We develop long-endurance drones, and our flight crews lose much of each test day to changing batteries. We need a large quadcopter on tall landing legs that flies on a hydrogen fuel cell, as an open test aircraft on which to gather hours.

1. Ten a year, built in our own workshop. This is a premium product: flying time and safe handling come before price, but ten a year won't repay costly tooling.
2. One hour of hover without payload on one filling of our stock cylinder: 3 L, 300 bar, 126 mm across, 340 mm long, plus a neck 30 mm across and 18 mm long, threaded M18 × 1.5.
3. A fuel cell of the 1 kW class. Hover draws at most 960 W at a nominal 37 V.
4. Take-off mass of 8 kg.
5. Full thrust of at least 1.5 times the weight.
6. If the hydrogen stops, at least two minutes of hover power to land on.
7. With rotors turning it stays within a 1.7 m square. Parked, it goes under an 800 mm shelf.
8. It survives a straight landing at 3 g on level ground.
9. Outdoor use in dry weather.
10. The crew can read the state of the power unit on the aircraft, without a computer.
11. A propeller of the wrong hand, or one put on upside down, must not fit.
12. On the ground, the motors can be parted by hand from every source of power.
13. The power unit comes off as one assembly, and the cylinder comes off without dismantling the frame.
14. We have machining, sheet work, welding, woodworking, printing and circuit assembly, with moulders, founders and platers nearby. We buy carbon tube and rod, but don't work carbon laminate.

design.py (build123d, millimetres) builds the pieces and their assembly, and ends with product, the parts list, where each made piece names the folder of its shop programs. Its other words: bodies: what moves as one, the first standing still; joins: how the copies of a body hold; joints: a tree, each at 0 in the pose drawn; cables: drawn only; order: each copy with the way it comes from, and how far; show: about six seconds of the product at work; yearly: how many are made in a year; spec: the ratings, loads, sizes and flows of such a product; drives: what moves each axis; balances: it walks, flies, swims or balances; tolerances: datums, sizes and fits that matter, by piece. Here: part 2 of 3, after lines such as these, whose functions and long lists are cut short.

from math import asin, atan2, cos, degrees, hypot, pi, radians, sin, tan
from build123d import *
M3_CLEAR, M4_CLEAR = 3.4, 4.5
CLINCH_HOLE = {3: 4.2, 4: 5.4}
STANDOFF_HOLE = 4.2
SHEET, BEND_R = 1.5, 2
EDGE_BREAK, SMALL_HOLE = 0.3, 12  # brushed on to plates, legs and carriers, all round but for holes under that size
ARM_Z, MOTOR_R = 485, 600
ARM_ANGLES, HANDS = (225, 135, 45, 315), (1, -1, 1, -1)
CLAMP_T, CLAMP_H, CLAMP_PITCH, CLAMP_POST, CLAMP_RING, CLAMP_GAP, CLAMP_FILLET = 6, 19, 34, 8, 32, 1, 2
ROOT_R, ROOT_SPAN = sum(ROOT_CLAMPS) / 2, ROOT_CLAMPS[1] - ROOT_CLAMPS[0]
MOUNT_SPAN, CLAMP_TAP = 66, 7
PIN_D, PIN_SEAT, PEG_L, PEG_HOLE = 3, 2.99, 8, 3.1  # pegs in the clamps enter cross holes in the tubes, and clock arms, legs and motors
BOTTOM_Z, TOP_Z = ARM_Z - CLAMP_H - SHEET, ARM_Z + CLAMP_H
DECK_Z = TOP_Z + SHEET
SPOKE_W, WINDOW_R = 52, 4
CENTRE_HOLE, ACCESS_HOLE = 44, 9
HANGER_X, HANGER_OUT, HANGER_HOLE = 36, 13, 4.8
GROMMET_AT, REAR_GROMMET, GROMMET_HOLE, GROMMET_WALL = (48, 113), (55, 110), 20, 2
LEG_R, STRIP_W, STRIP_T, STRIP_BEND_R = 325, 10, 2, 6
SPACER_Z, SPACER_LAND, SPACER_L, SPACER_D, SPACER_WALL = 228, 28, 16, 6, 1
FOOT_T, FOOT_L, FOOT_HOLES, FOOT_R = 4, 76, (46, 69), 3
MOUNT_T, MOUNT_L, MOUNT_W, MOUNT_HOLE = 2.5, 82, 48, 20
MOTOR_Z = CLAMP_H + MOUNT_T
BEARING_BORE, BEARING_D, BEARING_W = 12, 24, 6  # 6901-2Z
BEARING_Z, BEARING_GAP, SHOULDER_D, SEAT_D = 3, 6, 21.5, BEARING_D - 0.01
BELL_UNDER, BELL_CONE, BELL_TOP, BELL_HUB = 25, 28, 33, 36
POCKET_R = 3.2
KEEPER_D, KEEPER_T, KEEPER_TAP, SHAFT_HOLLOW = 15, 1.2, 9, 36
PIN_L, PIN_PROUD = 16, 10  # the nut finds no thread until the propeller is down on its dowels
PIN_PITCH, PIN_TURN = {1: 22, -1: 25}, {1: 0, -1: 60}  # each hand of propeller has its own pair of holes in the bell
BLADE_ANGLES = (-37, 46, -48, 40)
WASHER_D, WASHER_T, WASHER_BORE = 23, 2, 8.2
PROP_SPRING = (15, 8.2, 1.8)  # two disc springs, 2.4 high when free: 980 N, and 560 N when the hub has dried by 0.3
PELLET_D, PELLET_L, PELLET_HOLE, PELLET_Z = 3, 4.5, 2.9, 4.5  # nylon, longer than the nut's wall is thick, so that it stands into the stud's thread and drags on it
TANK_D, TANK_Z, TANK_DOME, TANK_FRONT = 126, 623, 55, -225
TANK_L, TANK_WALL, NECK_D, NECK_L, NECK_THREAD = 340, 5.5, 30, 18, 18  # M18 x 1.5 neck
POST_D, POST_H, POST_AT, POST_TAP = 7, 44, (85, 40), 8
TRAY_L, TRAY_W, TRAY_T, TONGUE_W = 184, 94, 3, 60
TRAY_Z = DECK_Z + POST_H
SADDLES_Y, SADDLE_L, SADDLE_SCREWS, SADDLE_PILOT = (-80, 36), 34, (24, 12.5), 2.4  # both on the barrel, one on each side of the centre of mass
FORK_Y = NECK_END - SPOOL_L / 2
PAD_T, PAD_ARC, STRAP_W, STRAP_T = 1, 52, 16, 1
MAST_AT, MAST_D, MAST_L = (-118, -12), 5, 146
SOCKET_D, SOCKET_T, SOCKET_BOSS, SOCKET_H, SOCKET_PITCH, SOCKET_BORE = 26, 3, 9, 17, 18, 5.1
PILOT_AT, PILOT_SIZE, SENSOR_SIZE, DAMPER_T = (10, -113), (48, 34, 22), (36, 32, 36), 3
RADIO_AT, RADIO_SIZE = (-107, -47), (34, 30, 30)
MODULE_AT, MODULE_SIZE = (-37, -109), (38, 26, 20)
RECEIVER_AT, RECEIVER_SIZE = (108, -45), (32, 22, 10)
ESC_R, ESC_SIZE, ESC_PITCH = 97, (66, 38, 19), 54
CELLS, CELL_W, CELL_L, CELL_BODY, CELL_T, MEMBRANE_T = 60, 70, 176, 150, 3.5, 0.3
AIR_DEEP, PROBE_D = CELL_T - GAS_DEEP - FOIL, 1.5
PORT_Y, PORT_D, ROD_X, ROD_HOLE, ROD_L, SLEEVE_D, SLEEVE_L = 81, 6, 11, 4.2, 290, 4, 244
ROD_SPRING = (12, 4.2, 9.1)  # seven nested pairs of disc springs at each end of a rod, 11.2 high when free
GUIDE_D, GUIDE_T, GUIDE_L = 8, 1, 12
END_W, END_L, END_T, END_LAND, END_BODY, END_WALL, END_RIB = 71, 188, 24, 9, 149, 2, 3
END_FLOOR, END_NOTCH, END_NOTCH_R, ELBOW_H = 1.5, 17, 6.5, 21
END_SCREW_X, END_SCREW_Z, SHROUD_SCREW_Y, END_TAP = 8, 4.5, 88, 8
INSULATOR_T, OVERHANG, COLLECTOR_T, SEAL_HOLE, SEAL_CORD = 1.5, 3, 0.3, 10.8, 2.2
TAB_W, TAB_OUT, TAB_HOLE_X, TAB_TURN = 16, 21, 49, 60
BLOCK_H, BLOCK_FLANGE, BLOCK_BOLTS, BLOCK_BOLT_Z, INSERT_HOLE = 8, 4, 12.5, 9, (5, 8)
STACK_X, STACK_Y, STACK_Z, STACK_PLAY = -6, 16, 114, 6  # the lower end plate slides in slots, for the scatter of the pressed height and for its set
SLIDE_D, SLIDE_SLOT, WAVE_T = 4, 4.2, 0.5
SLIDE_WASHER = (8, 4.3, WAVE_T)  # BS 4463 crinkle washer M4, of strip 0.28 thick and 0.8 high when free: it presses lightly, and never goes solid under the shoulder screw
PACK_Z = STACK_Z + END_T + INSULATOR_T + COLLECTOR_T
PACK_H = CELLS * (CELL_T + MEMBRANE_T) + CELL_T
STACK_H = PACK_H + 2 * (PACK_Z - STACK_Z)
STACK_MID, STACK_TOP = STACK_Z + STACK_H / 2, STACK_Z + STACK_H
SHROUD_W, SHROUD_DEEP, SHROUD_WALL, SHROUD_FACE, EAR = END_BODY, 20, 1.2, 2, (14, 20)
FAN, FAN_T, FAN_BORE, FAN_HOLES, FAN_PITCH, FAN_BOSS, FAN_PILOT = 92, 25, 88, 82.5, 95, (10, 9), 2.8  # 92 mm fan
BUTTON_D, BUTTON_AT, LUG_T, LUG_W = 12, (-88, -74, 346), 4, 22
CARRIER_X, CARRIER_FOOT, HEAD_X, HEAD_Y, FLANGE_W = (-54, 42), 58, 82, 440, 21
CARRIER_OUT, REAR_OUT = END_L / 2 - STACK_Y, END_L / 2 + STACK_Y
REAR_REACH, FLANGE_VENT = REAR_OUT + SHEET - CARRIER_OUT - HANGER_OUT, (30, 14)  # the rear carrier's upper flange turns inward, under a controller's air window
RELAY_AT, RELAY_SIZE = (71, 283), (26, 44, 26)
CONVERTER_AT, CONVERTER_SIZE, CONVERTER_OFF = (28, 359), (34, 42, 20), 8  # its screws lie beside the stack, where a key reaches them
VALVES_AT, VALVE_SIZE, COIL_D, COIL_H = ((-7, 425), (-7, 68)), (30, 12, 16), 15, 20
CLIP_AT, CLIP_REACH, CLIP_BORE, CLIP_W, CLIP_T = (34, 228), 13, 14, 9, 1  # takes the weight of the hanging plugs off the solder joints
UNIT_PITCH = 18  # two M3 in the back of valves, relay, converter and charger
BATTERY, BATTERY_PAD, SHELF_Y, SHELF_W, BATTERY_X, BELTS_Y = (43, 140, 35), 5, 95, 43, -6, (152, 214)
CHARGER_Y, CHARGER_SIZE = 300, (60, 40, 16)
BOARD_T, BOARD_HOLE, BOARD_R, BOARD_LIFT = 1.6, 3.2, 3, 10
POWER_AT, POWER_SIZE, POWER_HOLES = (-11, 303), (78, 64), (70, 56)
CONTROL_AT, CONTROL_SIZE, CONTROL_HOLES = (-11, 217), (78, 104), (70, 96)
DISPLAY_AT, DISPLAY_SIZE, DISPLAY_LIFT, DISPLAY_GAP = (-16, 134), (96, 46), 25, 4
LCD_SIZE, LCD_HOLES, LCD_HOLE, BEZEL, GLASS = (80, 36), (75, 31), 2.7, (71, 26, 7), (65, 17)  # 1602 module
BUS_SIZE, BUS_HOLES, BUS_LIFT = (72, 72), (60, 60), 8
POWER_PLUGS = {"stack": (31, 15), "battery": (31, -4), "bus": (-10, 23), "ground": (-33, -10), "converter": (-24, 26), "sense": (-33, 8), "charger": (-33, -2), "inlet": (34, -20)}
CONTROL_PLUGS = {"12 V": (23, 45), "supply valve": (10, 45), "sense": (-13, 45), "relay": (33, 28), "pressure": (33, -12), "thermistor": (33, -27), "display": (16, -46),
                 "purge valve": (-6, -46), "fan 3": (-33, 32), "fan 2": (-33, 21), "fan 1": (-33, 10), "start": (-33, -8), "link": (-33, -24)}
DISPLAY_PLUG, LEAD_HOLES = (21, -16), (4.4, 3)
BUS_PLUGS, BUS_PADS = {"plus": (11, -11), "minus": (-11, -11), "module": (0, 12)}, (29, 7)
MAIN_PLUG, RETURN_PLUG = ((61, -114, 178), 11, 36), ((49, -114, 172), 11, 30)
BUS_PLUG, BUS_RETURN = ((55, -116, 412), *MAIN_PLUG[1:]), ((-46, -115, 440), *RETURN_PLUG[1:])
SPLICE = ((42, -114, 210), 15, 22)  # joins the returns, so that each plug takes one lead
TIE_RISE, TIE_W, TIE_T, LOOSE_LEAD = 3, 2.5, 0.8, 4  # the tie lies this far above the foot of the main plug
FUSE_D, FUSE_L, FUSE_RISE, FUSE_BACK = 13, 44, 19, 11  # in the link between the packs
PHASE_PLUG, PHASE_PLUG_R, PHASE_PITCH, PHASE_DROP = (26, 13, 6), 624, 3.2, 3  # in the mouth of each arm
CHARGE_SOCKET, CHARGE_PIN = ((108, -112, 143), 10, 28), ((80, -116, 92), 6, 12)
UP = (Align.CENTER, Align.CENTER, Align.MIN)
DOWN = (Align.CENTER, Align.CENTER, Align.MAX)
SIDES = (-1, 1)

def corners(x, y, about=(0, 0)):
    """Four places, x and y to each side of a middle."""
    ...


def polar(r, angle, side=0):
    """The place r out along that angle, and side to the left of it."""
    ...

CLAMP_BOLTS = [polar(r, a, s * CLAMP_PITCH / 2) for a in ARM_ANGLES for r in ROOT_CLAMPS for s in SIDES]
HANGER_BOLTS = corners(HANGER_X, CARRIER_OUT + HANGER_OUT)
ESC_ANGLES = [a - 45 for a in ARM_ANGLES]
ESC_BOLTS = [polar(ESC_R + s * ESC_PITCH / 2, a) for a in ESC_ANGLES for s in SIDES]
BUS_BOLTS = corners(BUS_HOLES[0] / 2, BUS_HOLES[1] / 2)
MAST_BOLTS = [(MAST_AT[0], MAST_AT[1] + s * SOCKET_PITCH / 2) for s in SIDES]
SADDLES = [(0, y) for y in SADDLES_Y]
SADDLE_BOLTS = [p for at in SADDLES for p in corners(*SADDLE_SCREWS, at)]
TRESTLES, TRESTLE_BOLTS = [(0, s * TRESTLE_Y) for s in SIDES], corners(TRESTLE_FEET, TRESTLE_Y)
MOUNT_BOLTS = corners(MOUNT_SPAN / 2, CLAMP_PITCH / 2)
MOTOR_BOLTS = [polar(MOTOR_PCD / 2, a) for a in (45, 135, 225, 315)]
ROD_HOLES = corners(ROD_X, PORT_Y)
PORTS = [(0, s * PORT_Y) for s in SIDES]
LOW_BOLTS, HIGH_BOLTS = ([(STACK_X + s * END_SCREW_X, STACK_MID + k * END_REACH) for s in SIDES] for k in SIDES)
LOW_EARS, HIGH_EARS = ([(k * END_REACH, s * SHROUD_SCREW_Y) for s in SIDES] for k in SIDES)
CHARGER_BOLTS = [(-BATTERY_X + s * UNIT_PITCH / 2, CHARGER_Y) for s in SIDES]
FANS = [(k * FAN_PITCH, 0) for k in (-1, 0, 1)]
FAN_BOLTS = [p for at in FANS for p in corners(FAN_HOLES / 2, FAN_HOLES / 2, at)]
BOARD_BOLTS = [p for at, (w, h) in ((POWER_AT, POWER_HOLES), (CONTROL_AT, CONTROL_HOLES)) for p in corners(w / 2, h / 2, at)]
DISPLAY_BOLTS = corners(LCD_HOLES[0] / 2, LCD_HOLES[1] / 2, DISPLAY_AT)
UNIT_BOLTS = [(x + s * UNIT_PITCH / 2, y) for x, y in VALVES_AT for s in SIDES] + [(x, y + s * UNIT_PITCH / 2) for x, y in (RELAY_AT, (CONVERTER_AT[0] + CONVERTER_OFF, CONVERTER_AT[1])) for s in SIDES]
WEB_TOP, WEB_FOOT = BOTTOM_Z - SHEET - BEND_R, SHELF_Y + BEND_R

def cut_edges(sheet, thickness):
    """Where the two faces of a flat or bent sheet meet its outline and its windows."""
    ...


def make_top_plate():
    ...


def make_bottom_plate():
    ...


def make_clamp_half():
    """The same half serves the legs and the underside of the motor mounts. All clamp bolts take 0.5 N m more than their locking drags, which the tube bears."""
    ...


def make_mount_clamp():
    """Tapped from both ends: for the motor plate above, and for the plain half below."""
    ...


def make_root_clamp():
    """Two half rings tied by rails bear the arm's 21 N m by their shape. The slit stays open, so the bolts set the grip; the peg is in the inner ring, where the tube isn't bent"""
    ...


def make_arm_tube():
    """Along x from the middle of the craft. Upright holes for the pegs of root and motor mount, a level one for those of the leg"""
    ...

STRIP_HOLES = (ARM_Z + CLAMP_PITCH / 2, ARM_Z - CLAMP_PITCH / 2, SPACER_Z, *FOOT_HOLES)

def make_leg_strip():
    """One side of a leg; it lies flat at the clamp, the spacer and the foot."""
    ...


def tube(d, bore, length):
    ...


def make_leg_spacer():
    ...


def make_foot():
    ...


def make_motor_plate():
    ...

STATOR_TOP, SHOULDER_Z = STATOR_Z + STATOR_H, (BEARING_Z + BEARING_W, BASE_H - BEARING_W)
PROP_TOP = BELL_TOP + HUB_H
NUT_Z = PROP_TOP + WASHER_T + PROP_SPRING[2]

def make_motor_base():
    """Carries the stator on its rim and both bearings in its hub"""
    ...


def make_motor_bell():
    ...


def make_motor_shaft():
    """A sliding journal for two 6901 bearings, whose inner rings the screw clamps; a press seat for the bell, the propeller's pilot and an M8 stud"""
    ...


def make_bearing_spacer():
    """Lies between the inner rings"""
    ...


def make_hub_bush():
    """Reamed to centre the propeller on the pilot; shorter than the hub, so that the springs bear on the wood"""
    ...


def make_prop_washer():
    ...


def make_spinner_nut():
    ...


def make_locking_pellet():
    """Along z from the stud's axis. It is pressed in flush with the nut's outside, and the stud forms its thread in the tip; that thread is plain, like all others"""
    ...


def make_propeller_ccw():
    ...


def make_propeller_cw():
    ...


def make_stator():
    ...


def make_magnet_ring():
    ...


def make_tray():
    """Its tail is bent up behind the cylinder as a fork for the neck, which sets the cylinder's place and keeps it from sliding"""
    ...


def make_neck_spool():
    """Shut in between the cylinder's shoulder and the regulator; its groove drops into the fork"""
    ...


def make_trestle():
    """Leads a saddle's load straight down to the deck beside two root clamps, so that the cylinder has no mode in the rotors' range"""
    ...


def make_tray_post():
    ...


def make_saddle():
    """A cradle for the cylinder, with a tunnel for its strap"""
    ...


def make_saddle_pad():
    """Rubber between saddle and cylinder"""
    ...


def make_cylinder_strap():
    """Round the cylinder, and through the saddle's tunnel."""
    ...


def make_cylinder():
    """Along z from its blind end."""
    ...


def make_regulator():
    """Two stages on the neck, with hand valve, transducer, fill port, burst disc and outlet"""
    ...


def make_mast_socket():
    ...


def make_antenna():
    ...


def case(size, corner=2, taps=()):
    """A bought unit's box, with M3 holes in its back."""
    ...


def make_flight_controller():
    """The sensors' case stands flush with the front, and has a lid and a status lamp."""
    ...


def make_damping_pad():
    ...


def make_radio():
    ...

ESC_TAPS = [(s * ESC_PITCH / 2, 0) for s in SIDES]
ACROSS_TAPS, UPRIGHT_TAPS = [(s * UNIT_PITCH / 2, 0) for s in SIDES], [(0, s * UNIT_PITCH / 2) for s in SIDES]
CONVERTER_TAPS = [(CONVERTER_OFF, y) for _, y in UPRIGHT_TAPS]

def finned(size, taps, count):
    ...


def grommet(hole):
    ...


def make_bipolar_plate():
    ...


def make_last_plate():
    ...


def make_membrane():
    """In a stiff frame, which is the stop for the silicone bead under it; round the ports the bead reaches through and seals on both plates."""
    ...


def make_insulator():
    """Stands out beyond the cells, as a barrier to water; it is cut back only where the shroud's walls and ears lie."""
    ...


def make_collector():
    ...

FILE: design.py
def end_outline():
    """The lands are cut back on the side that has no ears of the shroud."""
    with BuildSketch() as outline:
        Rectangle(END_W, END_BODY)
        with Locations((-END_NOTCH / 2, 0)):
            Rectangle(END_W - END_NOTCH, END_L)
        inner = [v for v in outline.vertices() if abs(v.X) < END_W / 2 - 1 and abs(v.Y) < END_L / 2 - 1]
        fillet(inner, END_NOTCH_R)
        fillet([v for v in outline.vertices() if v.X > END_W / 2 - 1 or abs(v.Y) > END_L / 2 - 1], 2)
    return outline.sketch


def end_pockets():
    wide = (END_W - END_RIB) / 2 - END_WALL
    with BuildSketch() as pockets:
        with GridLocations(wide + END_RIB, 0, 2, 1):
            RectangleRounded(wide, END_BODY - 2 * END_WALL, POCKET_R)
    return pockets.sketch


END_TAPS = [((i * END_SCREW_X, k * END_L / 2, END_SCREW_Z), (0, k, 0)) for i in SIDES for k in SIDES] + [((-END_W / 2, k * SHROUD_SCREW_Y, END_SCREW_Z), (-1, 0, 0)) for k in SIDES]
BLOCK_HOLES = [(END_W / 2, s * BLOCK_BOLTS, BLOCK_BOLT_Z) for s in SIDES]


def make_end_plate():
    """Flat toward the cells; outside, three ribs span between the lands for the springs. It bows 0.3 under their load. One M5 gas port."""
    outline, pockets = end_outline(), end_pockets()
    with BuildPart() as plate:
        with BuildSketch():
            add(outline)
            with Locations(*ROD_HOLES):
                Circle(ROD_HOLE / 2, mode=Mode.SUBTRACT)
            with Locations(PORTS[0]):
                Circle(5 / 2, mode=Mode.SUBTRACT)
        extrude(amount=END_T)
        with Locations(*[(0, s * END_L / 2, END_LAND) for s in SIDES]):
            Box(END_W, END_L - END_BODY, END_T, align=UP, mode=Mode.SUBTRACT)
        with BuildSketch(Plane.XY.offset(END_FLOOR)):
            add(pockets)
        extrude(amount=END_T, mode=Mode.SUBTRACT)
        with Locations(*[Plane(at, z_dir=way) for at, way in END_TAPS]):
            Hole(3 / 2, END_TAP)
            Hole(2.5 / 2, END_TAP + 1)
        with Locations(*[Plane(at, z_dir=(1, 0, 0)) for at in BLOCK_HOLES]):
            Hole(M3_CLEAR / 2, END_WALL)
    return plate.part


def make_terminal_block():
    """Bolted to the side of an end plate, in whose coordinates it is drawn. The lead's eye and the collector's tab are screwed on to it, so the tab bears no pull."""
    side, rim, tip, top = END_W / 2, CELL_W / 2 + OVERHANG + 0.5, CELL_W / 2 + TAB_OUT, BLOCK_BOLT_Z + 5
    with BuildPart() as block:
        with BuildSketch(Plane.XZ):
            with BuildLine():
                Polyline((side, 0), (rim, 0), (rim, -INSULATOR_T), (tip, -INSULATOR_T), (tip, BLOCK_H), (side + BLOCK_FLANGE, top), (side, top), close=True)
            make_face()
        extrude(amount=TAB_W / 2, both=True)
        with BuildSketch(Plane.YZ.offset(side)):
            with Locations((0, BLOCK_BOLT_Z)):
                SlotCenterToCenter(2 * BLOCK_BOLTS, 2 * (top - BLOCK_BOLT_Z))
                with GridLocations(2 * BLOCK_BOLTS, 0, 2, 1):
                    Circle(M3_CLEAR / 2, mode=Mode.SUBTRACT)
        extrude(amount=BLOCK_FLANGE)
        with Locations((TAB_HOLE_X, 0, -INSULATOR_T)):
            Cylinder(INSERT_HOLE[0] / 2, INSERT_HOLE[1], align=UP, mode=Mode.SUBTRACT)
    return block.part


def make_spring_guide():
    """A flanged bush under the rod's nut, which centres the disc springs and reaches into the end plate."""
    with BuildPart() as guide:
        Cylinder(GUIDE_D / 2, GUIDE_T, align=UP)
        Cylinder(SLEEVE_D / 2, GUIDE_L, align=DOWN)
        Hole(3.1 / 2)
    return guide.part


SHROUD_X = STACK_X - END_W / 2
LUG_AT = (BUTTON_AT[2] - STACK_MID, BUTTON_AT[1] - STACK_Y, SHROUD_X - BUTTON_AT[0])


def make_shroud():
    """The plenum between stack and fans: x runs up the stack, z away from it."""
    with BuildPart() as shroud:
        with BuildSketch():
            RectangleRounded(STACK_H, SHROUD_W, 3)
        extrude(amount=SHROUD_DEEP)
        with BuildSketch():
            RectangleRounded(STACK_H - 2 * SHROUD_WALL, SHROUD_W - 2 * SHROUD_WALL, 3 - SHROUD_WALL)
        extrude(amount=SHROUD_DEEP - SHROUD_FACE, mode=Mode.SUBTRACT)
        with BuildSketch(Plane.XY.offset(SHROUD_DEEP)):
            with Locations(*FAN_BOLTS):
                Circle(FAN_BOSS[0] / 2)
        extrude(amount=-FAN_BOSS[1])
        for ears, thick in ((HIGH_EARS, SHROUD_FACE), (LOW_EARS, SHEET)):  # ears on the end plates; the lower ones slide
            with BuildSketch():
                with Locations((ears[0][0], 0)):
                    with GridLocations(0, SHROUD_W - 2 * SHROUD_WALL + EAR[1], 1, 2):
                        Rectangle(*EAR)
                with Locations(*ears):
                    if ears is LOW_EARS:
                        SlotCenterToCenter(STACK_PLAY, SLIDE_SLOT, mode=Mode.SUBTRACT)
                    else:
                        Circle(M3_CLEAR / 2, mode=Mode.SUBTRACT)
            extrude(amount=thick)
        with Locations((LUG_AT[0], -SHROUD_W / 2, SHROUD_DEEP - SHROUD_FACE)):  # bracket for the start button
            Box(LUG_W, LUG_T, LUG_AT[2] - SHROUD_DEEP + SHROUD_FACE, align=(Align.CENTER, Align.MIN, Align.MIN))
        with Locations(LUG_AT):
            Box(LUG_W, -2 * (LUG_AT[1] + SHROUD_W / 2), LUG_T, align=DOWN)
            Hole(BUTTON_D / 2 + 0.2, LUG_T)
        with Locations(*[(x, y, SHROUD_DEEP) for x, y in FANS]):
            Hole(FAN_BORE / 2, SHROUD_FACE)
        with Locations(*[(x, y, SHROUD_DEEP) for x, y in FAN_BOLTS]):
            Hole(FAN_PILOT / 2, FAN_BOSS[1])
    return shroud.part


def make_fan():
    with BuildPart() as fan:
        with BuildSketch():
            RectangleRounded(FAN, FAN, 5)
            with GridLocations(FAN_HOLES, FAN_HOLES, 2, 2):
                Circle(4.3 / 2, mode=Mode.SUBTRACT)
            Circle(FAN_BORE / 2, mode=Mode.SUBTRACT)
        extrude(amount=FAN_T)
        with Locations((0, 0, FAN_T)):
            Cylinder(18, FAN_T - 2, align=DOWN)
            for angle in (45, 135):
                Box(FAN, 4, 2, rotation=(0, 0, angle), align=DOWN)
        with PolarLocations(29, 7):
            with Locations((0, 0, 11)):
                Box(25, 19, 1.2, rotation=(45, 0, 0))
    return fan.part


def make_elbow():
    """Long M5 swivel push-in elbow for 6 mm hose, which leaves along -x."""
    with BuildPart() as fitting:
        Cylinder(5 / 2, 5, align=DOWN)
        with BuildSketch():
            RegularPolygon(4, 6, major_radius=False)
        extrude(amount=5)
        Cylinder(3.8, ELBOW_H + 4, align=UP)
        with Locations((4, 0, ELBOW_H)):
            Cylinder(4.8, 22, rotation=(0, -90, 0), align=UP)
        with Locations((1, 0, ELBOW_H)):
            Cylinder(3 / 2, 19, rotation=(0, -90, 0), align=UP, mode=Mode.SUBTRACT)
        with Locations((0, 0, -5)):
            Cylinder(2.4 / 2, ELBOW_H + 5, align=UP, mode=Mode.SUBTRACT)
    return fitting.part


def make_ring_terminal():
    """M4 eye with a crimp barrel along x."""
    with BuildPart() as lug:
        with BuildSketch():
            with Locations((3, 0)):
                SlotOverall(16, 10)
            Circle(4.3 / 2, mode=Mode.SUBTRACT)
        extrude(amount=1)
        with Locations((8, 0, 3.6)):
            Cylinder(3.5, 10, rotation=(0, 90, 0), align=UP)
    return lug.part


# ---------------------------------------------------------------- carriers and what they hold

def front_web():
    left, right = CARRIER_X
    ear = DISPLAY_AT[0] - LCD_HOLES[0] / 2 - 6
    with BuildSketch() as web:
        with Locations((left, CARRIER_FOOT)):
            Rectangle(right - left, WEB_TOP - CARRIER_FOOT, align=Align.MIN)
        with Locations((left, HEAD_Y)):
            Rectangle(HEAD_X - left, WEB_TOP - HEAD_Y, align=Align.MIN)
        with Locations((ear, DISPLAY_AT[1])):
            Rectangle(20, LCD_HOLES[1] + 12, align=(Align.MIN, Align.CENTER))
        with Locations((RELAY_AT[0] + 7, RELAY_AT[1])):
            Rectangle(50, UNIT_PITCH + 12, align=(Align.MAX, Align.CENTER))
        fillet([v for v in web.vertices() if v.Y < WEB_TOP - 1], 2)
        for x, y, w, h in ((-2, 442, 46, 12), (*POWER_AT, 58, 48), (*CONTROL_AT, 58, 88), (-16, 154, 54, 18)):  # lightening
            with Locations((x, y)):
                RectangleRounded(w, h, WINDOW_R, mode=Mode.SUBTRACT)
        with Locations(*HIGH_BOLTS, *UNIT_BOLTS):
            Circle(M3_CLEAR / 2, mode=Mode.SUBTRACT)
        with Locations(*LOW_BOLTS):
            SlotCenterToCenter(STACK_PLAY, SLIDE_SLOT, rotation=90, mode=Mode.SUBTRACT)
        with Locations(*BOARD_BOLTS, *DISPLAY_BOLTS, CLIP_AT):
            Circle(STANDOFF_HOLE / 2, mode=Mode.SUBTRACT)
    return web.sketch


def rear_web():
    """As seen from behind, so x is reversed"""
    with BuildSketch() as web:
        with Locations((-CARRIER_X[1], WEB_FOOT)):
            Rectangle(CARRIER_X[1] - CARRIER_X[0], WEB_TOP - WEB_FOOT, align=Align.MIN)
        with Locations(*[(-BATTERY_X + s * (BATTERY[0] + 5), y) for s in SIDES for y in BELTS_Y]):  # notches for the straps
            RectangleRounded(10, STRAP_W + 5, 1.5, mode=Mode.SUBTRACT)
        for y, w, h in ((181, 66, 72), (259, 72, 68), (338, 72, 62), (419, 66, 62)):  # lightening
            with Locations((-BATTERY_X, y)):
                RectangleRounded(w, h, WINDOW_R, mode=Mode.SUBTRACT)
        with Locations(*[(-x, y) for x, y in HIGH_BOLTS], *CHARGER_BOLTS):
            Circle(M3_CLEAR / 2, mode=Mode.SUBTRACT)
        with Locations(*[(-x, y) for x, y in LOW_BOLTS]):
            SlotCenterToCenter(STACK_PLAY, SLIDE_SLOT, rotation=90, mode=Mode.SUBTRACT)
    return web.sketch


def flange(left, right, width, nuts=None, vent=None):
    """A flange's flat face, with y measured from the outside of its bend; nuts: how far out they stand."""
    with BuildSketch() as face:
        with Locations((left, SHEET + BEND_R)):
            Rectangle(right - left, width - SHEET - BEND_R, align=Align.MIN)
        fillet(face.vertices().group_by(Axis.Y)[-1], WINDOW_R)
        if nuts:
            with Locations(*[(s * HANGER_X, nuts) for s in SIDES]):
                Circle(CLINCH_HOLE[4] / 2, mode=Mode.SUBTRACT)
        if vent:
            with Locations((0, (width + SHEET + BEND_R) / 2)):
                RectangleRounded(*vent, WINDOW_R, mode=Mode.SUBTRACT)
    return face.sketch


# Flanges: left, right, width, nuts, vent; the web's end, and which way that lies; bent outward (1) or inward (-1)
FRONT_FLANGES = [((CARRIER_X[0], HEAD_X, FLANGE_W, HANGER_OUT), WEB_TOP, 1, 1)]
REAR_FLANGES = [((-CARRIER_X[1], -CARRIER_X[0], REAR_REACH + FLANGE_W - HANGER_OUT, REAR_REACH, FLANGE_VENT), WEB_TOP, 1, -1), ((-CARRIER_X[1], -CARRIER_X[0], SHELF_W), WEB_FOOT, -1, 1)]


def carrier(web, flanges):
    faces = [flange(*sizes) for sizes, *_ in flanges]
    with BuildPart() as sheet:
        extrude(web, amount=SHEET, dir=(0, 0, 1))
        for face, ((left, right, *_), end, way, side) in zip(faces, flanges):
            heel = 0 if side > 0 else SHEET
            with BuildSketch(Plane.YZ.offset(left)):
                with Locations((end, heel + side * (SHEET + BEND_R))):
                    Circle(SHEET + BEND_R)
                    Circle(BEND_R, mode=Mode.SUBTRACT)
                    Rectangle(10, 10, align=(Align.MIN if way > 0 else Align.MAX, Align.MAX if side > 0 else Align.MIN), mode=Mode.INTERSECT)
            extrude(amount=right - left, dir=(1, 0, 0))
            with BuildSketch(Plane((0, end + way * BEND_R, heel), x_dir=(1, 0, 0), z_dir=(0, -side, 0))):
                add(face)
            extrude(amount=SHEET, dir=(0, way, 0))
        chamfer(cut_edges(sheet, SHEET), EDGE_BREAK)
    return sheet.part


def make_front_carrier():
    return carrier(front_web(), FRONT_FLANGES)


def make_rear_carrier():
    return carrier(rear_web(), REAR_FLANGES)


def make_battery_pad():
    """Foam between the packs and the carrier, clear of the screw heads"""
    with BuildPart() as pad:
        with BuildSketch():
            RectangleRounded(2 * BATTERY[0], BELTS_Y[1] - BELTS_Y[0] + STRAP_W, 2)
        extrude(amount=BATTERY_PAD)
    return pad.part


def make_shelf_pad():
    """Foam between the packs and their shelf"""
    with BuildPart() as pad:
        with BuildSketch():
            RectangleRounded(2 * BATTERY[0], BATTERY[2], 2)
        extrude(amount=BATTERY_PAD)
    return pad.part


def make_battery_strap():
    """Round both packs, their pad and the carrier"""
    w, deep = 2 * BATTERY[0], SHEET + BATTERY_PAD + BATTERY[2]
    with BuildPart() as strap:
        with BuildSketch():
            RectangleRounded(w + 2 * STRAP_T, deep + 2 * STRAP_T, STRAP_T)
            Rectangle(w, deep, mode=Mode.SUBTRACT)
        extrude(amount=STRAP_W / 2, both=True)
    return strap.part


def make_lead_clip():
    """Its screw at the origin; the leads run along y."""
    with BuildPart() as clip:
        with BuildSketch(Plane.XZ):
            with Locations((-CLIP_W / 2, 0)):
                Rectangle(CLIP_REACH + CLIP_W / 2, 2 * CLIP_T, align=Align.MIN)
            with Locations((CLIP_REACH, CLIP_BORE / 2 + CLIP_T + 0.2)):
                Circle(CLIP_BORE / 2 + CLIP_T)
                Circle(CLIP_BORE / 2, mode=Mode.SUBTRACT)
        extrude(amount=CLIP_W / 2, both=True)
        Cylinder(LCD_HOLE / 2, 2 * CLIP_T, align=UP, mode=Mode.SUBTRACT)
    return clip.part


def make_cable_tie():
    """Binds the loose supply lead to the sleeve of the main plug, so that a pull on it doesn't reach the board."""
    big, small = MAIN_PLUG[1] / 2, LOOSE_LEAD / 2
    slant = degrees(asin((big - small) / (big + small)))
    with BuildPart() as tie:
        with BuildSketch():
            for grow, mode in ((TIE_T, Mode.ADD), (0, Mode.SUBTRACT)):
                (x, y), (u, v) = polar(big + grow, 90 - slant), polar(small + grow, 90 - slant)
                u += big + small
                with BuildLine():
                    ThreePointArc((x, y), (-big - grow, 0), (x, -y))
                    Line((x, -y), (u, -v))
                    ThreePointArc((u, -v), (big + 2 * small + grow, 0), (u, v))
                    Line((u, v), (x, y))
                make_face(mode=mode)
        extrude(amount=TIE_W / 2, both=True)
        with Locations((0, -big - TIE_T / 2)):
            Box(4.5, 4, 4.5, align=(Align.CENTER, Align.MAX, Align.CENTER))
    return tie.part


def make_valve_body():
    body = case(VALVE_SIZE, 1, ACROSS_TAPS)
    with BuildPart() as valve:
        add(body)
        with Locations((0, 0, VALVE_SIZE[2] / 2 + 3)):
            Cylinder(4.2, VALVE_SIZE[0] + 16, rotation=(0, 90, 0))
        with Locations((0, 0, VALVE_SIZE[2] / 2 + 1)):
            Cylinder(3, VALVE_SIZE[1] / 2 + COIL_H + 8, rotation=(-90, 0, 0), align=UP)
    return valve.part


def make_valve_coil():
    with BuildPart() as coil:
        with BuildSketch(Plane.XZ.offset(-VALVE_SIZE[1] / 2)):
            with Locations((0, VALVE_SIZE[2] / 2 + 1)):
                Circle(COIL_D / 2)
                Circle(3, mode=Mode.SUBTRACT)
        extrude(amount=-COIL_H)
    return coil.part


def make_button():
    with BuildPart() as body:
        Cylinder(7.5, 12, align=UP)
        Cylinder(BUTTON_D / 2, 12, align=DOWN)
    return body.part


def make_button_cap():
    with BuildPart() as cap:
        with Locations((0, 0, 12)):
            Cylinder(6.5, 7, align=UP)
        fillet(cap.edges().sort_by(Axis.Z)[-1], 2)
    return cap.part


def board(size, pitch, hole=BOARD_HOLE, corner=BOARD_R, leads=()):
    """leads: the holes for main leads, and those for the lighter ones."""
    with BuildPart() as bare:
        with BuildSketch():
            RectangleRounded(*size, corner)
            with GridLocations(*pitch, 2, 2):
                Circle(hole / 2, mode=Mode.SUBTRACT)
            for d, places in zip(LEAD_HOLES, leads):
                with Locations(*places):
                    Circle(d / 2, mode=Mode.SUBTRACT)
        extrude(amount=BOARD_T)
    return bare.part


def make_power_board():
    return board(POWER_SIZE, POWER_HOLES, leads=([POWER_PLUGS[name] for name in ("stack", "battery", "bus")], [POWER_PLUGS[name] for name in ("ground", "inlet")]))


def make_control_board():
    return board(CONTROL_SIZE, CONTROL_HOLES)


def make_display_board():
    return board(DISPLAY_SIZE, LCD_HOLES, LCD_HOLE)


def make_distribution_board():
    """Between the centre plates"""
    return board(BUS_SIZE, BUS_HOLES, leads=([BUS_PLUGS["plus"], BUS_PLUGS["minus"]], [polar(BUS_PADS[0], a, s * BUS_PADS[1]) for a in ESC_ANGLES for s in SIDES]))


HEADER_AT = (-12.95, LCD_HOLES[1] / 2)  # middle of the module's row of 16 pins


def make_display_module():
    bare = board(LCD_SIZE, LCD_HOLES, LCD_HOLE, 0.5)
    with BuildPart() as module:
        add(bare)
        with Locations(HEADER_AT):
            Box(16 * 2.54, 2.5, DISPLAY_GAP, align=DOWN)
    return module.part


def make_display_bezel():
    with BuildPart() as bezel:
        with BuildSketch(Plane.XY.offset(BOARD_T)):
            Rectangle(*BEZEL[:2])
            Rectangle(*GLASS, mode=Mode.SUBTRACT)
        extrude(amount=BEZEL[2])
    return bezel.part


def make_display_glass():
    with BuildPart() as glass:
        with Locations((0, 0, BOARD_T)):
            Box(*GLASS, BEZEL[2] - 0.5, align=UP)
    return glass.part


# ---------------------------------------------------------------- standard parts

def screw(d, length, head, high, round_over, key):
    with BuildPart() as piece:
        Cylinder(d / 2, length, align=DOWN)
        Cylinder(head / 2, high, align=UP)
        fillet(piece.edges().sort_by(Axis.Z)[-1], round_over)
        with BuildSketch(Plane.XY.offset(high)):
            RegularPolygon(key / 2, 6, major_radius=False)
        extrude(amount=-high * 0.55, mode=Mode.SUBTRACT)
    return piece.part


def cap_screw(d, length):
    """ISO 4762"""
    head, key = {2.5: (4.5, 2), 3: (5.5, 2.5), 4: (7, 3)}[d]
    return screw(d, length, head, d, d / 10, key)


def button_screw(d, length):
    """ISO 7380"""
    return screw(d, length, 1.9 * d, 0.55 * d, 0.45 * d, {3: 2, 4: 2.5, 5: 3}[d])


def tapping_screw(d, length):
    return screw(d, length, 1.89 * d, 0.83 * d, 0.35 * d, 0.7 * d)


def slide_screw():
    """A shoulder screw, M3: it seats on its shoulder, and only the crinkle washer presses on the slotted sheet."""
    blank = screw(3, 7, 7, 2, 0.3, 2)
    with BuildPart() as piece:
        add(blank)
        Cylinder(SLIDE_D / 2, SHEET + WAVE_T, align=DOWN)
    return piece.part


def hex_nut(d, flats, high, collar=0):
    with BuildPart() as nut:
        with BuildSketch():
            RegularPolygon(flats / 2, 6, major_radius=False)
        extrude(amount=high)
        if collar:
            Cylinder(flats * 0.47, collar, align=UP)
        Hole(d / 2)
    return nut.part


def lock_nut(d):
    """ISO 10511"""
    return hex_nut(d, {3: 5.5, 4: 7}[d], 0.8 * d, d + 1)


def clinch_nut(d):
    with BuildPart() as nut:
        Cylinder({3: 6.3, 4: 7.9}[d] / 2, d / 2, align=UP)
        Cylinder(CLINCH_HOLE[d] / 2, 0.9, align=DOWN)
        Hole(d / 2)
    return nut.part


def rod(d, length, align=UP):
    with BuildPart() as piece:
        Cylinder(d / 2, length, align=align)
    return piece.part


def dowel(d, length):
    """ISO 2338"""
    with BuildPart() as pin:
        Cylinder(d / 2, length, align=UP)
        chamfer(pin.edges().filter_by(GeomType.CIRCLE), d / 10)
    return pin.part


def plug(d, length):
    """A bullet connector in its sleeve."""
    with BuildPart() as sleeve:
        Cylinder(d / 2 - 0.6, length, align=DOWN)
        with Locations((0, 0, -length)):
            Cylinder(d / 2, length / 2, align=UP)
        chamfer(sleeve.edges().sort_by(Axis.Z)[0], 0.6)
    return sleeve.part


def o_ring(bore, cord):
    with BuildPart() as ring:
        Torus((bore + cord) / 2, cord / 2)
    return ring.part


# ---------------------------------------------------------------- where the copies sit

FLIP = Rot(180, 0, 0)
ARMS = [Pos(0, 0, ARM_Z) * Rot(0, 0, a) for a in ARM_ANGLES]
MOTORS = [arm * Pos(MOTOR_R, 0, MOTOR_Z) for arm in ARMS]
ROTORS = [motor * Rot(0, 0, b - a) for motor, a, b in zip(MOTORS, ARM_ANGLES, BLADE_ANGLES)]
LEGS = [Rot(0, 0, a) * Pos(LEG_R, 0, 0) * Rot(0, 0, 180 * k) for k, a in enumerate(ARM_ANGLES)]
ROOTS = [arm * Pos(ROOT_R, 0, 0) for arm in ARMS]

MOUNTS = [arm * Pos(MOTOR_R + s * MOUNT_SPAN / 2, 0, 0) for arm in ARMS for s in SIDES]
STACK = Pos(STACK_X, STACK_Y, 0)
ENDS = [STACK * Pos(0, 0, STACK_Z + END_T) * FLIP, STACK * Pos(0, 0, STACK_TOP - END_T)]
TERMINALS = [end * Pos(TAB_HOLE_X, 0, -INSULATOR_T - COLLECTOR_T) * FLIP * Rot(0, 0, s * TAB_TURN) for end, s in zip(ENDS, SIDES)]
SHROUD = Plane((SHROUD_X, STACK_Y, STACK_MID), x_dir=(0, 0, 1), z_dir=(-1, 0, 0)).location
FRONT = Plane((0, -CARRIER_OUT, 0), x_dir=(1, 0, 0), z_dir=(0, -1, 0)).location
REAR = Plane((0, REAR_OUT, 0), x_dir=(-1, 0, 0), z_dir=(0, 1, 0)).location
TANK = Plane((0, TANK_FRONT, TANK_Z), x_dir=(1, 0, 0), z_dir=(0, 1, 0)).location
LCD = FRONT * Pos(*DISPLAY_AT, DISPLAY_LIFT + BOARD_T + DISPLAY_GAP)
VALVES = [FRONT * Pos(*at, SHEET) * Rot(0, 0, turn) for at, turn in zip(VALVES_AT, (180, 0))]
MAST_TOP = DECK_Z + MAST_L
PACK_Y, PACK_TOP = REAR_OUT + SHEET + BATTERY_PAD + BATTERY[2] / 2, SHELF_Y + BATTERY_PAD + BATTERY[1]


def on(places, z, frame=Pos(), flip=False):
    """Copies at those places on the level z of a frame, upright or upside down."""
    return [frame * Pos(x, y, z) * (FLIP if flip else Pos()) for x, y in places]


def across_leg(heights, half, side):
    """On each leg's outer (1) or inner (-1) strip, pointing away from it."""
    return [leg * Pos(0, side * (half + STRIP_T), z) * Rot(-90 * side, 0, 0) for leg in LEGS for z in heights]


def on_carriers(places, z):
    return on(places, z, FRONT) + on([(-x, y) for x, y in places], z, REAR)


SLIDES = on_carriers(LOW_BOLTS, SHEET) + on(LOW_EARS, SHEET, SHROUD)
AT = {
    "Bottom plate": on([(0, 0)], BOTTOM_Z),
    "Top plate": on([(0, 0)], TOP_Z),
    "Arm tube": ARMS,
    "Root clamp": [p * FLIP for p in ROOTS] + ROOTS,
    "Clamp half": [p * FLIP for p in MOUNTS] + [arm * Pos(LEG_R, 0, 0) * Rot(90 * s, 0, 0) for arm in ARMS for s in SIDES],
    "Mount clamp": MOUNTS,
    "Root bolt": on(CLAMP_BOLTS, DECK_Z),
    "Root nut": on(CLAMP_BOLTS, BOTTOM_Z, flip=True),
    "Grommet": on([(s * GROMMET_AT[0], -GROMMET_AT[1]) for s in SIDES] + [REAR_GROMMET], BOTTOM_Z),
    "Deck grommet": on([(0, 0)], TOP_Z),
    "Leg strip": [leg * Rot(0, 0, turn) for leg in LEGS for turn in (0, 180)],
    "Leg spacer": [leg * Pos(0, SPACER_L / 2, SPACER_Z) * Rot(90, 0, 0) for leg in LEGS],
    "Foot": [leg * Pos(0, FOOT_T / 2, 0) * Rot(90, 0, 0) for leg in LEGS],
    "Leg bolt": across_leg(STRIP_HOLES[:2], CLAMP_H, 1),
    "Spacer bolt": across_leg([SPACER_Z], SPACER_L / 2, 1),
    "Foot bolt": across_leg(FOOT_HOLES, FOOT_T / 2, 1),
    "Leg nut": across_leg(STRIP_HOLES[:2], CLAMP_H, -1) + across_leg([SPACER_Z], SPACER_L / 2, -1) + across_leg(FOOT_HOLES, FOOT_T / 2, -1),
    "Motor plate": [m * Pos(0, 0, -MOUNT_T) for m in MOTORS],
    "Mount screw, thread lock": [p for m in MOTORS for p in on(MOUNT_BOLTS, 0, m)],
    "Mount bolt, thread lock": [p for m in MOTORS for p in on(MOUNT_BOLTS, -MOTOR_Z - CLAMP_H, m, True)],
    "Motor screw, thread lock": [p for m in MOTORS for p in on(MOTOR_BOLTS, -MOUNT_T, m, True)],
    "Motor base": MOTORS,
    "Motor stator": MOTORS,
    "Bearing outer ring": [m * Pos(0, 0, z) for m in MOTORS for z in (BEARING_Z, SHOULDER_Z[1])],
    "Bearing inner ring": [m * Pos(0, 0, z) for m in MOTORS for z in (BEARING_Z, SHOULDER_Z[1])],
    "Bearing spacer": [m * Pos(0, 0, SHOULDER_Z[0]) for m in ROTORS],
    "Motor rotor": ROTORS,
    "Motor bell": [m * Rot(0, 0, -PIN_TURN[hand]) for m, hand in zip(ROTORS, HANDS)],
    "Motor shaft": ROTORS,
    "Shaft washer": [m * Pos(0, 0, BEARING_Z) * FLIP for m in ROTORS],
    "Shaft screw, thread lock": [m * Pos(0, 0, BEARING_Z - KEEPER_T) * FLIP for m in ROTORS],
    "Drive pin": [m * Pos(s * PIN_PITCH[hand] / 2, 0, BELL_TOP + PIN_PROUD - PIN_L) for m, hand in zip(ROTORS, HANDS) for s in SIDES],
    "Propeller CCW": [m * Pos(0, 0, BELL_TOP) for m in ROTORS[0::2]],
    "Propeller CW": [m * Pos(0, 0, BELL_TOP) for m in ROTORS[1::2]],
    "Hub bush": [m * Pos(0, 0, BELL_TOP) for m in ROTORS],
    "Prop washer": [m * Pos(0, 0, PROP_TOP) for m in ROTORS],
    "Prop spring": [m * Pos(0, 0, PROP_TOP + WASHER_T) for m in ROTORS],
    "Spinner nut": [m * Pos(0, 0, NUT_Z) for m in ROTORS],
    "Locking pellet": [m * Pos(0, 0, NUT_Z + PELLET_Z) * Rot(-90, 0, 0) for m in ROTORS],
    "Speed controller": [Rot(0, 0, a) * Pos(ESC_R, 0, BOTTOM_Z + SHEET) for a in ESC_ANGLES],
    "Controller screw, thread lock": on(ESC_BOLTS, BOTTOM_Z, flip=True),
    "Bus standoff": on(BUS_BOLTS, BOTTOM_Z),
    "Distribution board": on([(0, 0)], BOTTOM_Z + BUS_LIFT),
    "Board screw, thread lock": on(BUS_BOLTS, BOTTOM_Z + BUS_LIFT + BOARD_T) + on(BOARD_BOLTS, BOARD_LIFT + BOARD_T, FRONT),
    "Receiver": on([RECEIVER_AT], BOTTOM_Z + SHEET),
    "Damping pad": on([PILOT_AT], DECK_Z),
    "Flight controller": on([PILOT_AT], DECK_Z + DAMPER_T),
    "Telemetry radio": on([RADIO_AT], DECK_Z),
    "Power module": on([MODULE_AT], DECK_Z),
    "Mast socket": on([MAST_AT], DECK_Z) + on([MAST_AT], MAST_TOP, flip=True),
    "Mast": on([MAST_AT], DECK_Z),
    "Mast nut": on(MAST_BOLTS, TOP_Z, flip=True),
    "Mast screw, nylon patch": on(MAST_BOLTS, DECK_Z + SOCKET_T) + on(MAST_BOLTS, MAST_TOP - SOCKET_T, flip=True),
    "Satellite antenna": on([MAST_AT], MAST_TOP),
    "Tray post": on(corners(*POST_AT), DECK_Z),
    "Post screw, thread lock": on(corners(*POST_AT), TOP_Z, flip=True) + on(corners(*POST_AT), TRAY_Z + TRAY_T),
    "Tray": on([(0, 0)], TRAY_Z),
    "Trestle": on(TRESTLES, DECK_Z),
    "Trestle screw": on(TRESTLE_BOLTS, TOP_Z, flip=True) + on(TRESTLES, TRAY_Z + TRAY_T),
    "Saddle": on(SADDLES, TRAY_Z + TRAY_T),
    "Saddle screw": on(SADDLE_BOLTS, TRAY_Z, flip=True),
    "Saddle pad": [Pos(0, y, TANK_Z) * Rot(0, -PAD_ARC / 2, 0) for y in SADDLES_Y],
    "Cylinder strap": on(SADDLES, TANK_Z),
    "Hydrogen cylinder": [TANK],
    "Neck spool": [TANK * Pos(0, 0, FORK_Y - TANK_FRONT)],
    "Regulator": [TANK * Pos(0, 0, TANK_L + NECK_L)],
    "End plate": ENDS,
    "Insulator": [STACK * Pos(0, 0, z) for z in (STACK_Z + END_T, STACK_TOP - END_T - INSULATOR_T)],
    "Collector": [STACK * Pos(0, 0, z) for z in (PACK_Z - COLLECTOR_T, PACK_Z + PACK_H)],
    "Port seal": [p for end in ENDS for p in on(PORTS, -(INSULATOR_T + COLLECTOR_T) / 2, end)],
    "Bipolar plate": [STACK * Pos(0, 0, PACK_Z + k * (CELL_T + MEMBRANE_T)) for k in range(CELLS)],
    "Membrane": [STACK * Pos(0, 0, PACK_Z + k * (CELL_T + MEMBRANE_T) + CELL_T) for k in range(CELLS)],
    "Last plate": [STACK * Pos(0, 0, PACK_Z + PACK_H - CELL_T)],
    "Rod sleeve": on(ROD_HOLES, STACK_MID - SLEEVE_L / 2, STACK),
    "Tie rod": on(ROD_HOLES, STACK_MID + ROD_L / 2, STACK),
    "Rod spring": [p for end in ENDS for p in on(ROD_HOLES, END_LAND, end)],
    "Spring guide": [p for end in ENDS for p in on(ROD_HOLES, END_LAND + ROD_SPRING[2], end)],
    "Rod nut": [p for end in ENDS for p in on(ROD_HOLES, END_LAND + ROD_SPRING[2] + GUIDE_T, end)],
    "Gas elbow": [end * Pos(*PORTS[0], END_LAND) * Rot(0, 0, -90) for end in ENDS],
    "Terminal block": ENDS,
    "Terminal insert": [end * Pos(TAB_HOLE_X, 0, -INSULATOR_T) * FLIP for end in ENDS],
    "Block screw": [end * Pos(x + BLOCK_FLANGE, y, z) * Rot(0, 90, 0) for end in ENDS for x, y, z in BLOCK_HOLES],
    "Block nut": [end * Pos(x - END_WALL, y, z) * Rot(0, -90, 0) for end in ENDS for x, y, z in BLOCK_HOLES],
    "Ring terminal": TERMINALS,
    "Terminal washer": [t * Pos(0, 0, 1) for t in TERMINALS],
    "Terminal screw": [t * Pos(0, 0, 1 + WAVE_T) for t in TERMINALS],
    "Shroud": [SHROUD],
    "Shroud screw, thread lock": on(HIGH_EARS, SHROUD_FACE, SHROUD),
    "Fan": on(FANS, SHROUD_DEEP, SHROUD),
    "Fan screw": on(FAN_BOLTS, SHROUD_DEEP + FAN_T, SHROUD),
    "Start button": [SHROUD * Pos(*LUG_AT)],
    "Start button cap": [SHROUD * Pos(*LUG_AT)],
    "Button nut": [SHROUD * Pos(*LUG_AT) * Pos(0, 0, -LUG_T) * FLIP],
    "Front carrier": [FRONT],
    "Rear carrier": [REAR],
    "Carrier screw, thread lock": on_carriers(HIGH_BOLTS, SHEET),
    "Slide washer": SLIDES,
    "Slide screw, thread lock": [p * Pos(0, 0, WAVE_T) for p in SLIDES],
    "Hanger nut": on(HANGER_BOLTS, BOTTOM_Z - SHEET, flip=True),
    "Hanger screw, thread lock": on(HANGER_BOLTS, BOTTOM_Z + SHEET),
    "Valve body": VALVES,
    "Valve coil": VALVES,
    "Stack relay": on([RELAY_AT], SHEET, FRONT),
    "Converter": on([CONVERTER_AT], SHEET, FRONT),
    "Charger": on([(-BATTERY_X, CHARGER_Y)], SHEET, REAR),
    "Unit screw, thread lock": on(UNIT_BOLTS, 0, FRONT, True) + on(CHARGER_BOLTS, 0, REAR, True),
    "Board standoff": on(BOARD_BOLTS, 0, FRONT),
    "Power board": on([POWER_AT], BOARD_LIFT, FRONT),
    "Control board": on([CONTROL_AT], BOARD_LIFT, FRONT),
    "Display standoff": on([*DISPLAY_BOLTS, CLIP_AT], 0, FRONT),  # the fifth carries the lead clip
    "Lead clip": on([CLIP_AT], DISPLAY_LIFT, FRONT),
    "Display board": on([DISPLAY_AT], DISPLAY_LIFT + BOARD_T, FRONT, True),
    "Display spacer": on(DISPLAY_BOLTS, DISPLAY_LIFT + BOARD_T, FRONT),
    "Display module": [LCD],
    "Display bezel": [LCD],
    "Display glass": [LCD],
    "Display screw, thread lock": on(DISPLAY_BOLTS, DISPLAY_LIFT + 2 * BOARD_T + DISPLAY_GAP, FRONT) + on([CLIP_AT], DISPLAY_LIFT + 2 * CLIP_T, FRONT),
    "Battery pad": on([(-BATTERY_X, sum(BELTS_Y) / 2)], SHEET, REAR),
    "Shelf pad": on([(BATTERY_X, PACK_Y)], SHELF_Y),
    "Battery": on([(-BATTERY_X + s * BATTERY[0] / 2, SHELF_Y + BATTERY_PAD + BATTERY[1] / 2) for s in SIDES], SHEET + BATTERY_PAD, REAR),
    "Thermistor": [STACK * Pos(CELL_W / 2 + 3, 0, PACK_Z + CELLS // 2 * (CELL_T + MEMBRANE_T) + AIR_DEEP - PROBE_D / 2) * Rot(0, 90, 0)],
    "Fan plug": [Pos(SHROUD_X - SHROUD_DEEP - FAN_T / 2, STACK_Y - FAN / 2, STACK_Z + 26) * Rot(90, 0, 0)],
    "Main plug": [Pos(*MAIN_PLUG[0]), Pos(*BUS_PLUG[0])],
    "Return plug": [Pos(*RETURN_PLUG[0])],
    "Bus return plug": [Pos(*BUS_RETURN[0])],
    "Return splice": [Pos(*SPLICE[0])],
    "Cable tie": [Pos(*MAIN_PLUG[0]) * Pos(0, 0, TIE_RISE - MAIN_PLUG[2])],
    "Battery fuse": [Pos(BATTERY_X + FUSE_L / 2, PACK_Y + FUSE_BACK, PACK_TOP + FUSE_RISE) * Rot(0, 90, 0)],
    "Phase plug": [arm * Pos(PHASE_PLUG_R, 0, -PHASE_DROP - PHASE_PLUG[2] / 2) for arm in ARMS],
    "Charge socket": [Pos(*CHARGE_SOCKET[0])],
    "Charge pin": [Pos(*CHARGE_PIN[0])],
    "Battery strap": [Pos(BATTERY_X, REAR_OUT + (SHEET + BATTERY_PAD + BATTERY[2]) / 2, z) for z in BELTS_Y],
}
# Pegs stand in pairs: at the root, in the inner clamp of the motor mount, and at the leg
PEGGED = [(name, n) for name, numbers in (("Root clamp", range(1, 9)), ("Mount clamp", range(1, 9, 2)), ("Clamp half", [*range(1, 9, 2), *range(9, 17)])) for n in numbers]
AT["Clamp peg"] = [AT[name][n - 1] * Pos(-ROOT_SPAN / 2 if name == "Root clamp" else 0, 0, CLAMP_H - PEG_L) for name, n in PEGGED]


def copies(piece, name):
    return [place * piece for place in AT[name]]


if __name__ == "__main__":
    assembly = Compound(children=[
        *copies(make_bottom_plate(), "Bottom plate"),  # Bottom plate
        *copies(make_top_plate(), "Top plate"),  # Top plate
        *copies(make_arm_tube(), "Arm tube"),  # Arm tube
        *copies(make_root_clamp(), "Root clamp"),  # Root clamp
        *copies(make_clamp_half(), "Clamp half"),  # Clamp half
        *copies(dowel(PIN_D, PEG_L), "Clamp peg"),  # Clamp peg
        *copies(cap_screw(3, 50), "Root bolt"),  # Root bolt
        *copies(lock_nut(3), "Root nut"),  # Root nut
        *copies(grommet(GROMMET_HOLE), "Grommet"),  # Grommet
        *copies(grommet(CENTRE_HOLE), "Deck grommet"),  # Deck grommet
        *copies(make_leg_strip(), "Leg strip"),  # Leg strip
        *copies(make_leg_spacer(), "Leg spacer"),  # Leg spacer
        *copies(make_foot(), "Foot"),  # Foot
        *copies(cap_screw(3, 50), "Leg bolt"),  # Leg bolt
        *copies(cap_screw(3, 25), "Spacer bolt"),  # Spacer bolt
        *copies(button_screw(3, 14), "Foot bolt"),  # Foot bolt
        *copies(lock_nut(3), "Leg nut"),  # Leg nut
        *copies(make_motor_plate(), "Motor plate"),  # Motor plate
        *copies(make_mount_clamp(), "Mount clamp"),  # Mount clamp
        *copies(button_screw(3, 8), "Mount screw, thread lock"),  # Mount screw, thread lock
        *copies(cap_screw(3, 25), "Mount bolt, thread lock"),  # Mount bolt, thread lock
        *copies(button_screw(4, 8), "Motor screw, thread lock"),  # Motor screw, thread lock
        *copies(make_motor_base(), "Motor base"),  # Motor base
        *copies(make_stator(), "Motor stator"),  # Motor stator
        *copies(tube(BEARING_D, 15.8, BEARING_W), "Bearing outer ring"),  # Bearing outer ring
        *copies(tube(15.8, BEARING_BORE, BEARING_W), "Bearing inner ring"),  # Bearing inner ring
        *copies(make_bearing_spacer(), "Bearing spacer"),  # Bearing spacer
        *copies(make_magnet_ring(), "Motor rotor"),  # Motor rotor
        *copies(make_motor_bell(), "Motor bell"),  # Motor bell
        *copies(make_motor_shaft(), "Motor shaft"),  # Motor shaft
        *copies(tube(KEEPER_D, 5.3, KEEPER_T), "Shaft washer"),  # Shaft washer
        *copies(button_screw(5, 8), "Shaft screw, thread lock"),  # Shaft screw, thread lock
        *copies(dowel(PIN_D, PIN_L), "Drive pin"),  # Drive pin
        *copies(make_propeller_ccw(), "Propeller CCW"),  # Propeller CCW
        *copies(make_propeller_cw(), "Propeller CW"),  # Propeller CW
        *copies(make_hub_bush(), "Hub bush"),  # Hub bush
        *copies(make_prop_washer(), "Prop washer"),  # Prop washer
        *copies(tube(*PROP_SPRING), "Prop spring"),  # Prop spring
        *copies(make_spinner_nut(), "Spinner nut"),  # Spinner nut
        *copies(make_locking_pellet(), "Locking pellet"),  # Locking pellet
        *copies(finned(ESC_SIZE, ESC_TAPS, 7), "Speed controller"),  # Speed controller
        *copies(button_screw(3, 8), "Controller screw, thread lock"),  # Controller screw, thread lock
        *copies(tube(STANDOFF_HOLE, 3, BUS_LIFT), "Bus standoff"),  # Bus standoff
        *copies(make_distribution_board(), "Distribution board"),  # Distribution board
        *copies(button_screw(3, 8), "Board screw, thread lock"),  # Board screw, thread lock
        *copies(case(RECEIVER_SIZE), "Receiver"),  # Receiver
        *copies(make_damping_pad(), "Damping pad"),  # Damping pad
        *copies(make_flight_controller(), "Flight controller"),  # Flight controller
        *copies(make_radio(), "Telemetry radio"),  # Telemetry radio
        *copies(case(MODULE_SIZE), "Power module"),  # Power module
        *copies(make_mast_socket(), "Mast socket"),  # Mast socket
        *copies(rod(MAST_D, MAST_L), "Mast"),  # Mast
        *copies(clinch_nut(3), "Mast nut"),  # Mast nut
        *copies(button_screw(3, 8), "Mast screw, nylon patch"),  # Mast screw, nylon patch
        *copies(make_antenna(), "Satellite antenna"),  # Satellite antenna
        *copies(make_tray_post(), "Tray post"),  # Tray post
        *copies(button_screw(3, 8), "Post screw, thread lock"),  # Post screw, thread lock
        *copies(make_tray(), "Tray"),  # Tray
        *copies(make_trestle(), "Trestle"),  # Trestle
        *copies(tapping_screw(2.9, 9.5), "Trestle screw"),  # Trestle screw
        *copies(make_saddle(), "Saddle"),  # Saddle
        *copies(tapping_screw(2.9, 9.5), "Saddle screw"),  # Saddle screw
        *copies(make_saddle_pad(), "Saddle pad"),  # Saddle pad
        *copies(make_cylinder_strap(), "Cylinder strap"),  # Cylinder strap
        *copies(make_cylinder(), "Hydrogen cylinder"),  # Hydrogen cylinder
        *copies(make_neck_spool(), "Neck spool"),  # Neck spool
        *copies(make_regulator(), "Regulator"),  # Regulator
        *copies(make_end_plate(), "End plate"),  # End plate
        *copies(make_insulator(), "Insulator"),  # Insulator
        *copies(make_collector(), "Collector"),  # Collector
        *copies(o_ring(PORT_D, SEAL_CORD), "Port seal"),  # Port seal
        *copies(make_bipolar_plate(), "Bipolar plate"),  # Bipolar plate
        *copies(make_membrane(), "Membrane"),  # Membrane
        *copies(make_last_plate(), "Last plate"),  # Last plate
        *copies(tube(SLEEVE_D, 3, SLEEVE_L), "Rod sleeve"),  # Rod sleeve
        *copies(rod(3, ROD_L, DOWN), "Tie rod"),  # Tie rod
        *copies(tube(*ROD_SPRING), "Rod spring"),  # Rod spring
        *copies(make_spring_guide(), "Spring guide"),  # Spring guide
        *copies(lock_nut(3), "Rod nut"),  # Rod nut
        *copies(make_elbow(), "Gas elbow"),  # Gas elbow
        *copies(make_terminal_block(), "Terminal block"),  # Terminal block
        *copies(tube(INSERT_HOLE[0], 4, -6), "Terminal insert"),  # Terminal insert
        *copies(button_screw(3, 12), "Block screw"),  # Block screw
        *copies(lock_nut(3), "Block nut"),  # Block nut
        *copies(make_ring_terminal(), "Ring terminal"),  # Ring terminal
        *copies(tube(9, 4.3, WAVE_T), "Terminal washer"),  # Terminal washer
        *copies(button_screw(4, 8), "Terminal screw"),  # Terminal screw
        *copies(make_shroud(), "Shroud"),  # Shroud
        *copies(button_screw(3, 8), "Shroud screw, thread lock"),  # Shroud screw, thread lock
        *copies(make_fan(), "Fan"),  # Fan
        *copies(tapping_screw(3.5, 32), "Fan screw"),  # Fan screw
        *copies(make_button(), "Start button"),  # Start button
        *copies(make_button_cap(), "Start button cap"),  # Start button cap
        *copies(hex_nut(BUTTON_D, 14, 2), "Button nut"),  # Button nut
        *copies(make_front_carrier(), "Front carrier"),  # Front carrier
        *copies(make_rear_carrier(), "Rear carrier"),  # Rear carrier
        *copies(button_screw(3, 8), "Carrier screw, thread lock"),  # Carrier screw, thread lock
        *copies(tube(*SLIDE_WASHER), "Slide washer"),  # Slide washer
        *copies(slide_screw(), "Slide screw, thread lock"),  # Slide screw, thread lock
        *copies(clinch_nut(4), "Hanger nut"),  # Hanger nut
        *copies(button_screw(4, 6), "Hanger screw, thread lock"),  # Hanger screw, thread lock
        *copies(make_valve_body(), "Valve body"),  # Valve body
        *copies(make_valve_coil(), "Valve coil"),  # Valve coil
        *copies(case(RELAY_SIZE, taps=UPRIGHT_TAPS), "Stack relay"),  # Stack relay
        *copies(finned(CONVERTER_SIZE, CONVERTER_TAPS, 7), "Converter"),  # Converter
        *copies(finned(CHARGER_SIZE, ACROSS_TAPS, 7), "Charger"),  # Charger
        *copies(button_screw(3, 8), "Unit screw, thread lock"),  # Unit screw, thread lock
        *copies(tube(STANDOFF_HOLE, 3, BOARD_LIFT), "Board standoff"),  # Board standoff
        *copies(make_power_board(), "Power board"),  # Power board
        *copies(make_control_board(), "Control board"),  # Control board
        *copies(tube(STANDOFF_HOLE, 2.5, DISPLAY_LIFT), "Display standoff"),  # Display standoff
        *copies(make_display_board(), "Display board"),  # Display board
        *copies(tube(4.5, 2.7, DISPLAY_GAP), "Display spacer"),  # Display spacer
        *copies(make_display_module(), "Display module"),  # Display module
        *copies(make_display_bezel(), "Display bezel"),  # Display bezel
        *copies(make_display_glass(), "Display glass"),  # Display glass
        *copies(make_lead_clip(), "Lead clip"),  # Lead clip
        *copies(cap_screw(2.5, 12), "Display screw, thread lock"),  # Display screw, thread lock
        *copies(make_battery_pad(), "Battery pad"),  # Battery pad
        *copies(make_shelf_pad(), "Shelf pad"),  # Shelf pad
        *copies(case(BATTERY, 3), "Battery"),  # Battery
        *copies(make_battery_strap(), "Battery strap"),  # Battery strap
        *copies(rod(PROBE_D, 24, DOWN), "Thermistor"),  # Thermistor
        *copies(case((15, 40, 10), 1), "Fan plug"),  # Fan plug
        *copies(plug(*MAIN_PLUG[1:]), "Main plug"),  # Main plug
        *copies(plug(*RETURN_PLUG[1:]), "Return plug"),  # Return plug
        *copies(plug(*BUS_RETURN[1:]), "Bus return plug"),  # Bus return plug
        *copies(rod(*SPLICE[1:], DOWN), "Return splice"),  # Return splice
        *copies(make_cable_tie(), "Cable tie"),  # Cable tie
        *copies(plug(FUSE_D, FUSE_L), "Battery fuse"),  # Battery fuse
        *copies(case(PHASE_PLUG, 1), "Phase plug"),  # Phase plug
        *copies(plug(*CHARGE_SOCKET[1:]), "Charge socket"),  # Charge socket
        *copies(plug(*CHARGE_PIN[1:]), "Charge pin"),  # Charge pin
    ])


# ---------------------------------------------------------------- leads and hoses

RED, BLACK, GREY, BLUE, WHITE, ORANGE = "#e0302c rubber", "black rubber", "#4a545c rubber", "#27498f rubber", "#f0f0e8 plastic", "#e8703a rubber"
XP, XN, YP, YN, ZP, ZN = (1, 0, 0), (-1, 0, 0), (0, 1, 0), (0, -1, 0), (0, 0, 1), (0, 0, -1)
BOARD_FACE, BUS_FACE = -CARRIER_OUT - BOARD_LIFT - BOARD_T, BOTTOM_Z + BUS_LIFT + BOARD_T


def spot(frame, *at):
    return tuple((frame * Pos(*at)).position)


def way(frame, *along):
    return [round(v, 3) for v in (frame * Pos(*along)).position - frame.position]


def lead(d, finish, leaves, *points, arrives, frame=Pos()):
    """A cable through points of a frame; between its ends it runs as smoothly as they allow."""
    p = [Vector(*q) for q in points]
    ways = [Vector(*leaves), *((b - a).normalized() * (c - b).length + (c - b).normalized() * (b - a).length for a, b, c in zip(p, p[1:], p[2:])), Vector(*arrives)]
    return {"d": d, "finish": finish, "through": [["frame", [round(v, 1) for v in spot(frame, *q)], way(frame, *w.normalized())] for q, w in zip(p, ways)]}


def power(name):
    return (POWER_AT[0] + POWER_PLUGS[name][0], BOARD_FACE, POWER_AT[1] + POWER_PLUGS[name][1])


def control(name):
    return (CONTROL_AT[0] + CONTROL_PLUGS[name][0], BOARD_FACE, CONTROL_AT[1] + CONTROL_PLUGS[name][1])


def off(point, x, y, z):
    return (point[0] + x, point[1] + y, point[2] + z)


def lower_end(sleeve):
    return off(sleeve[0], 0, 0, -sleeve[2])
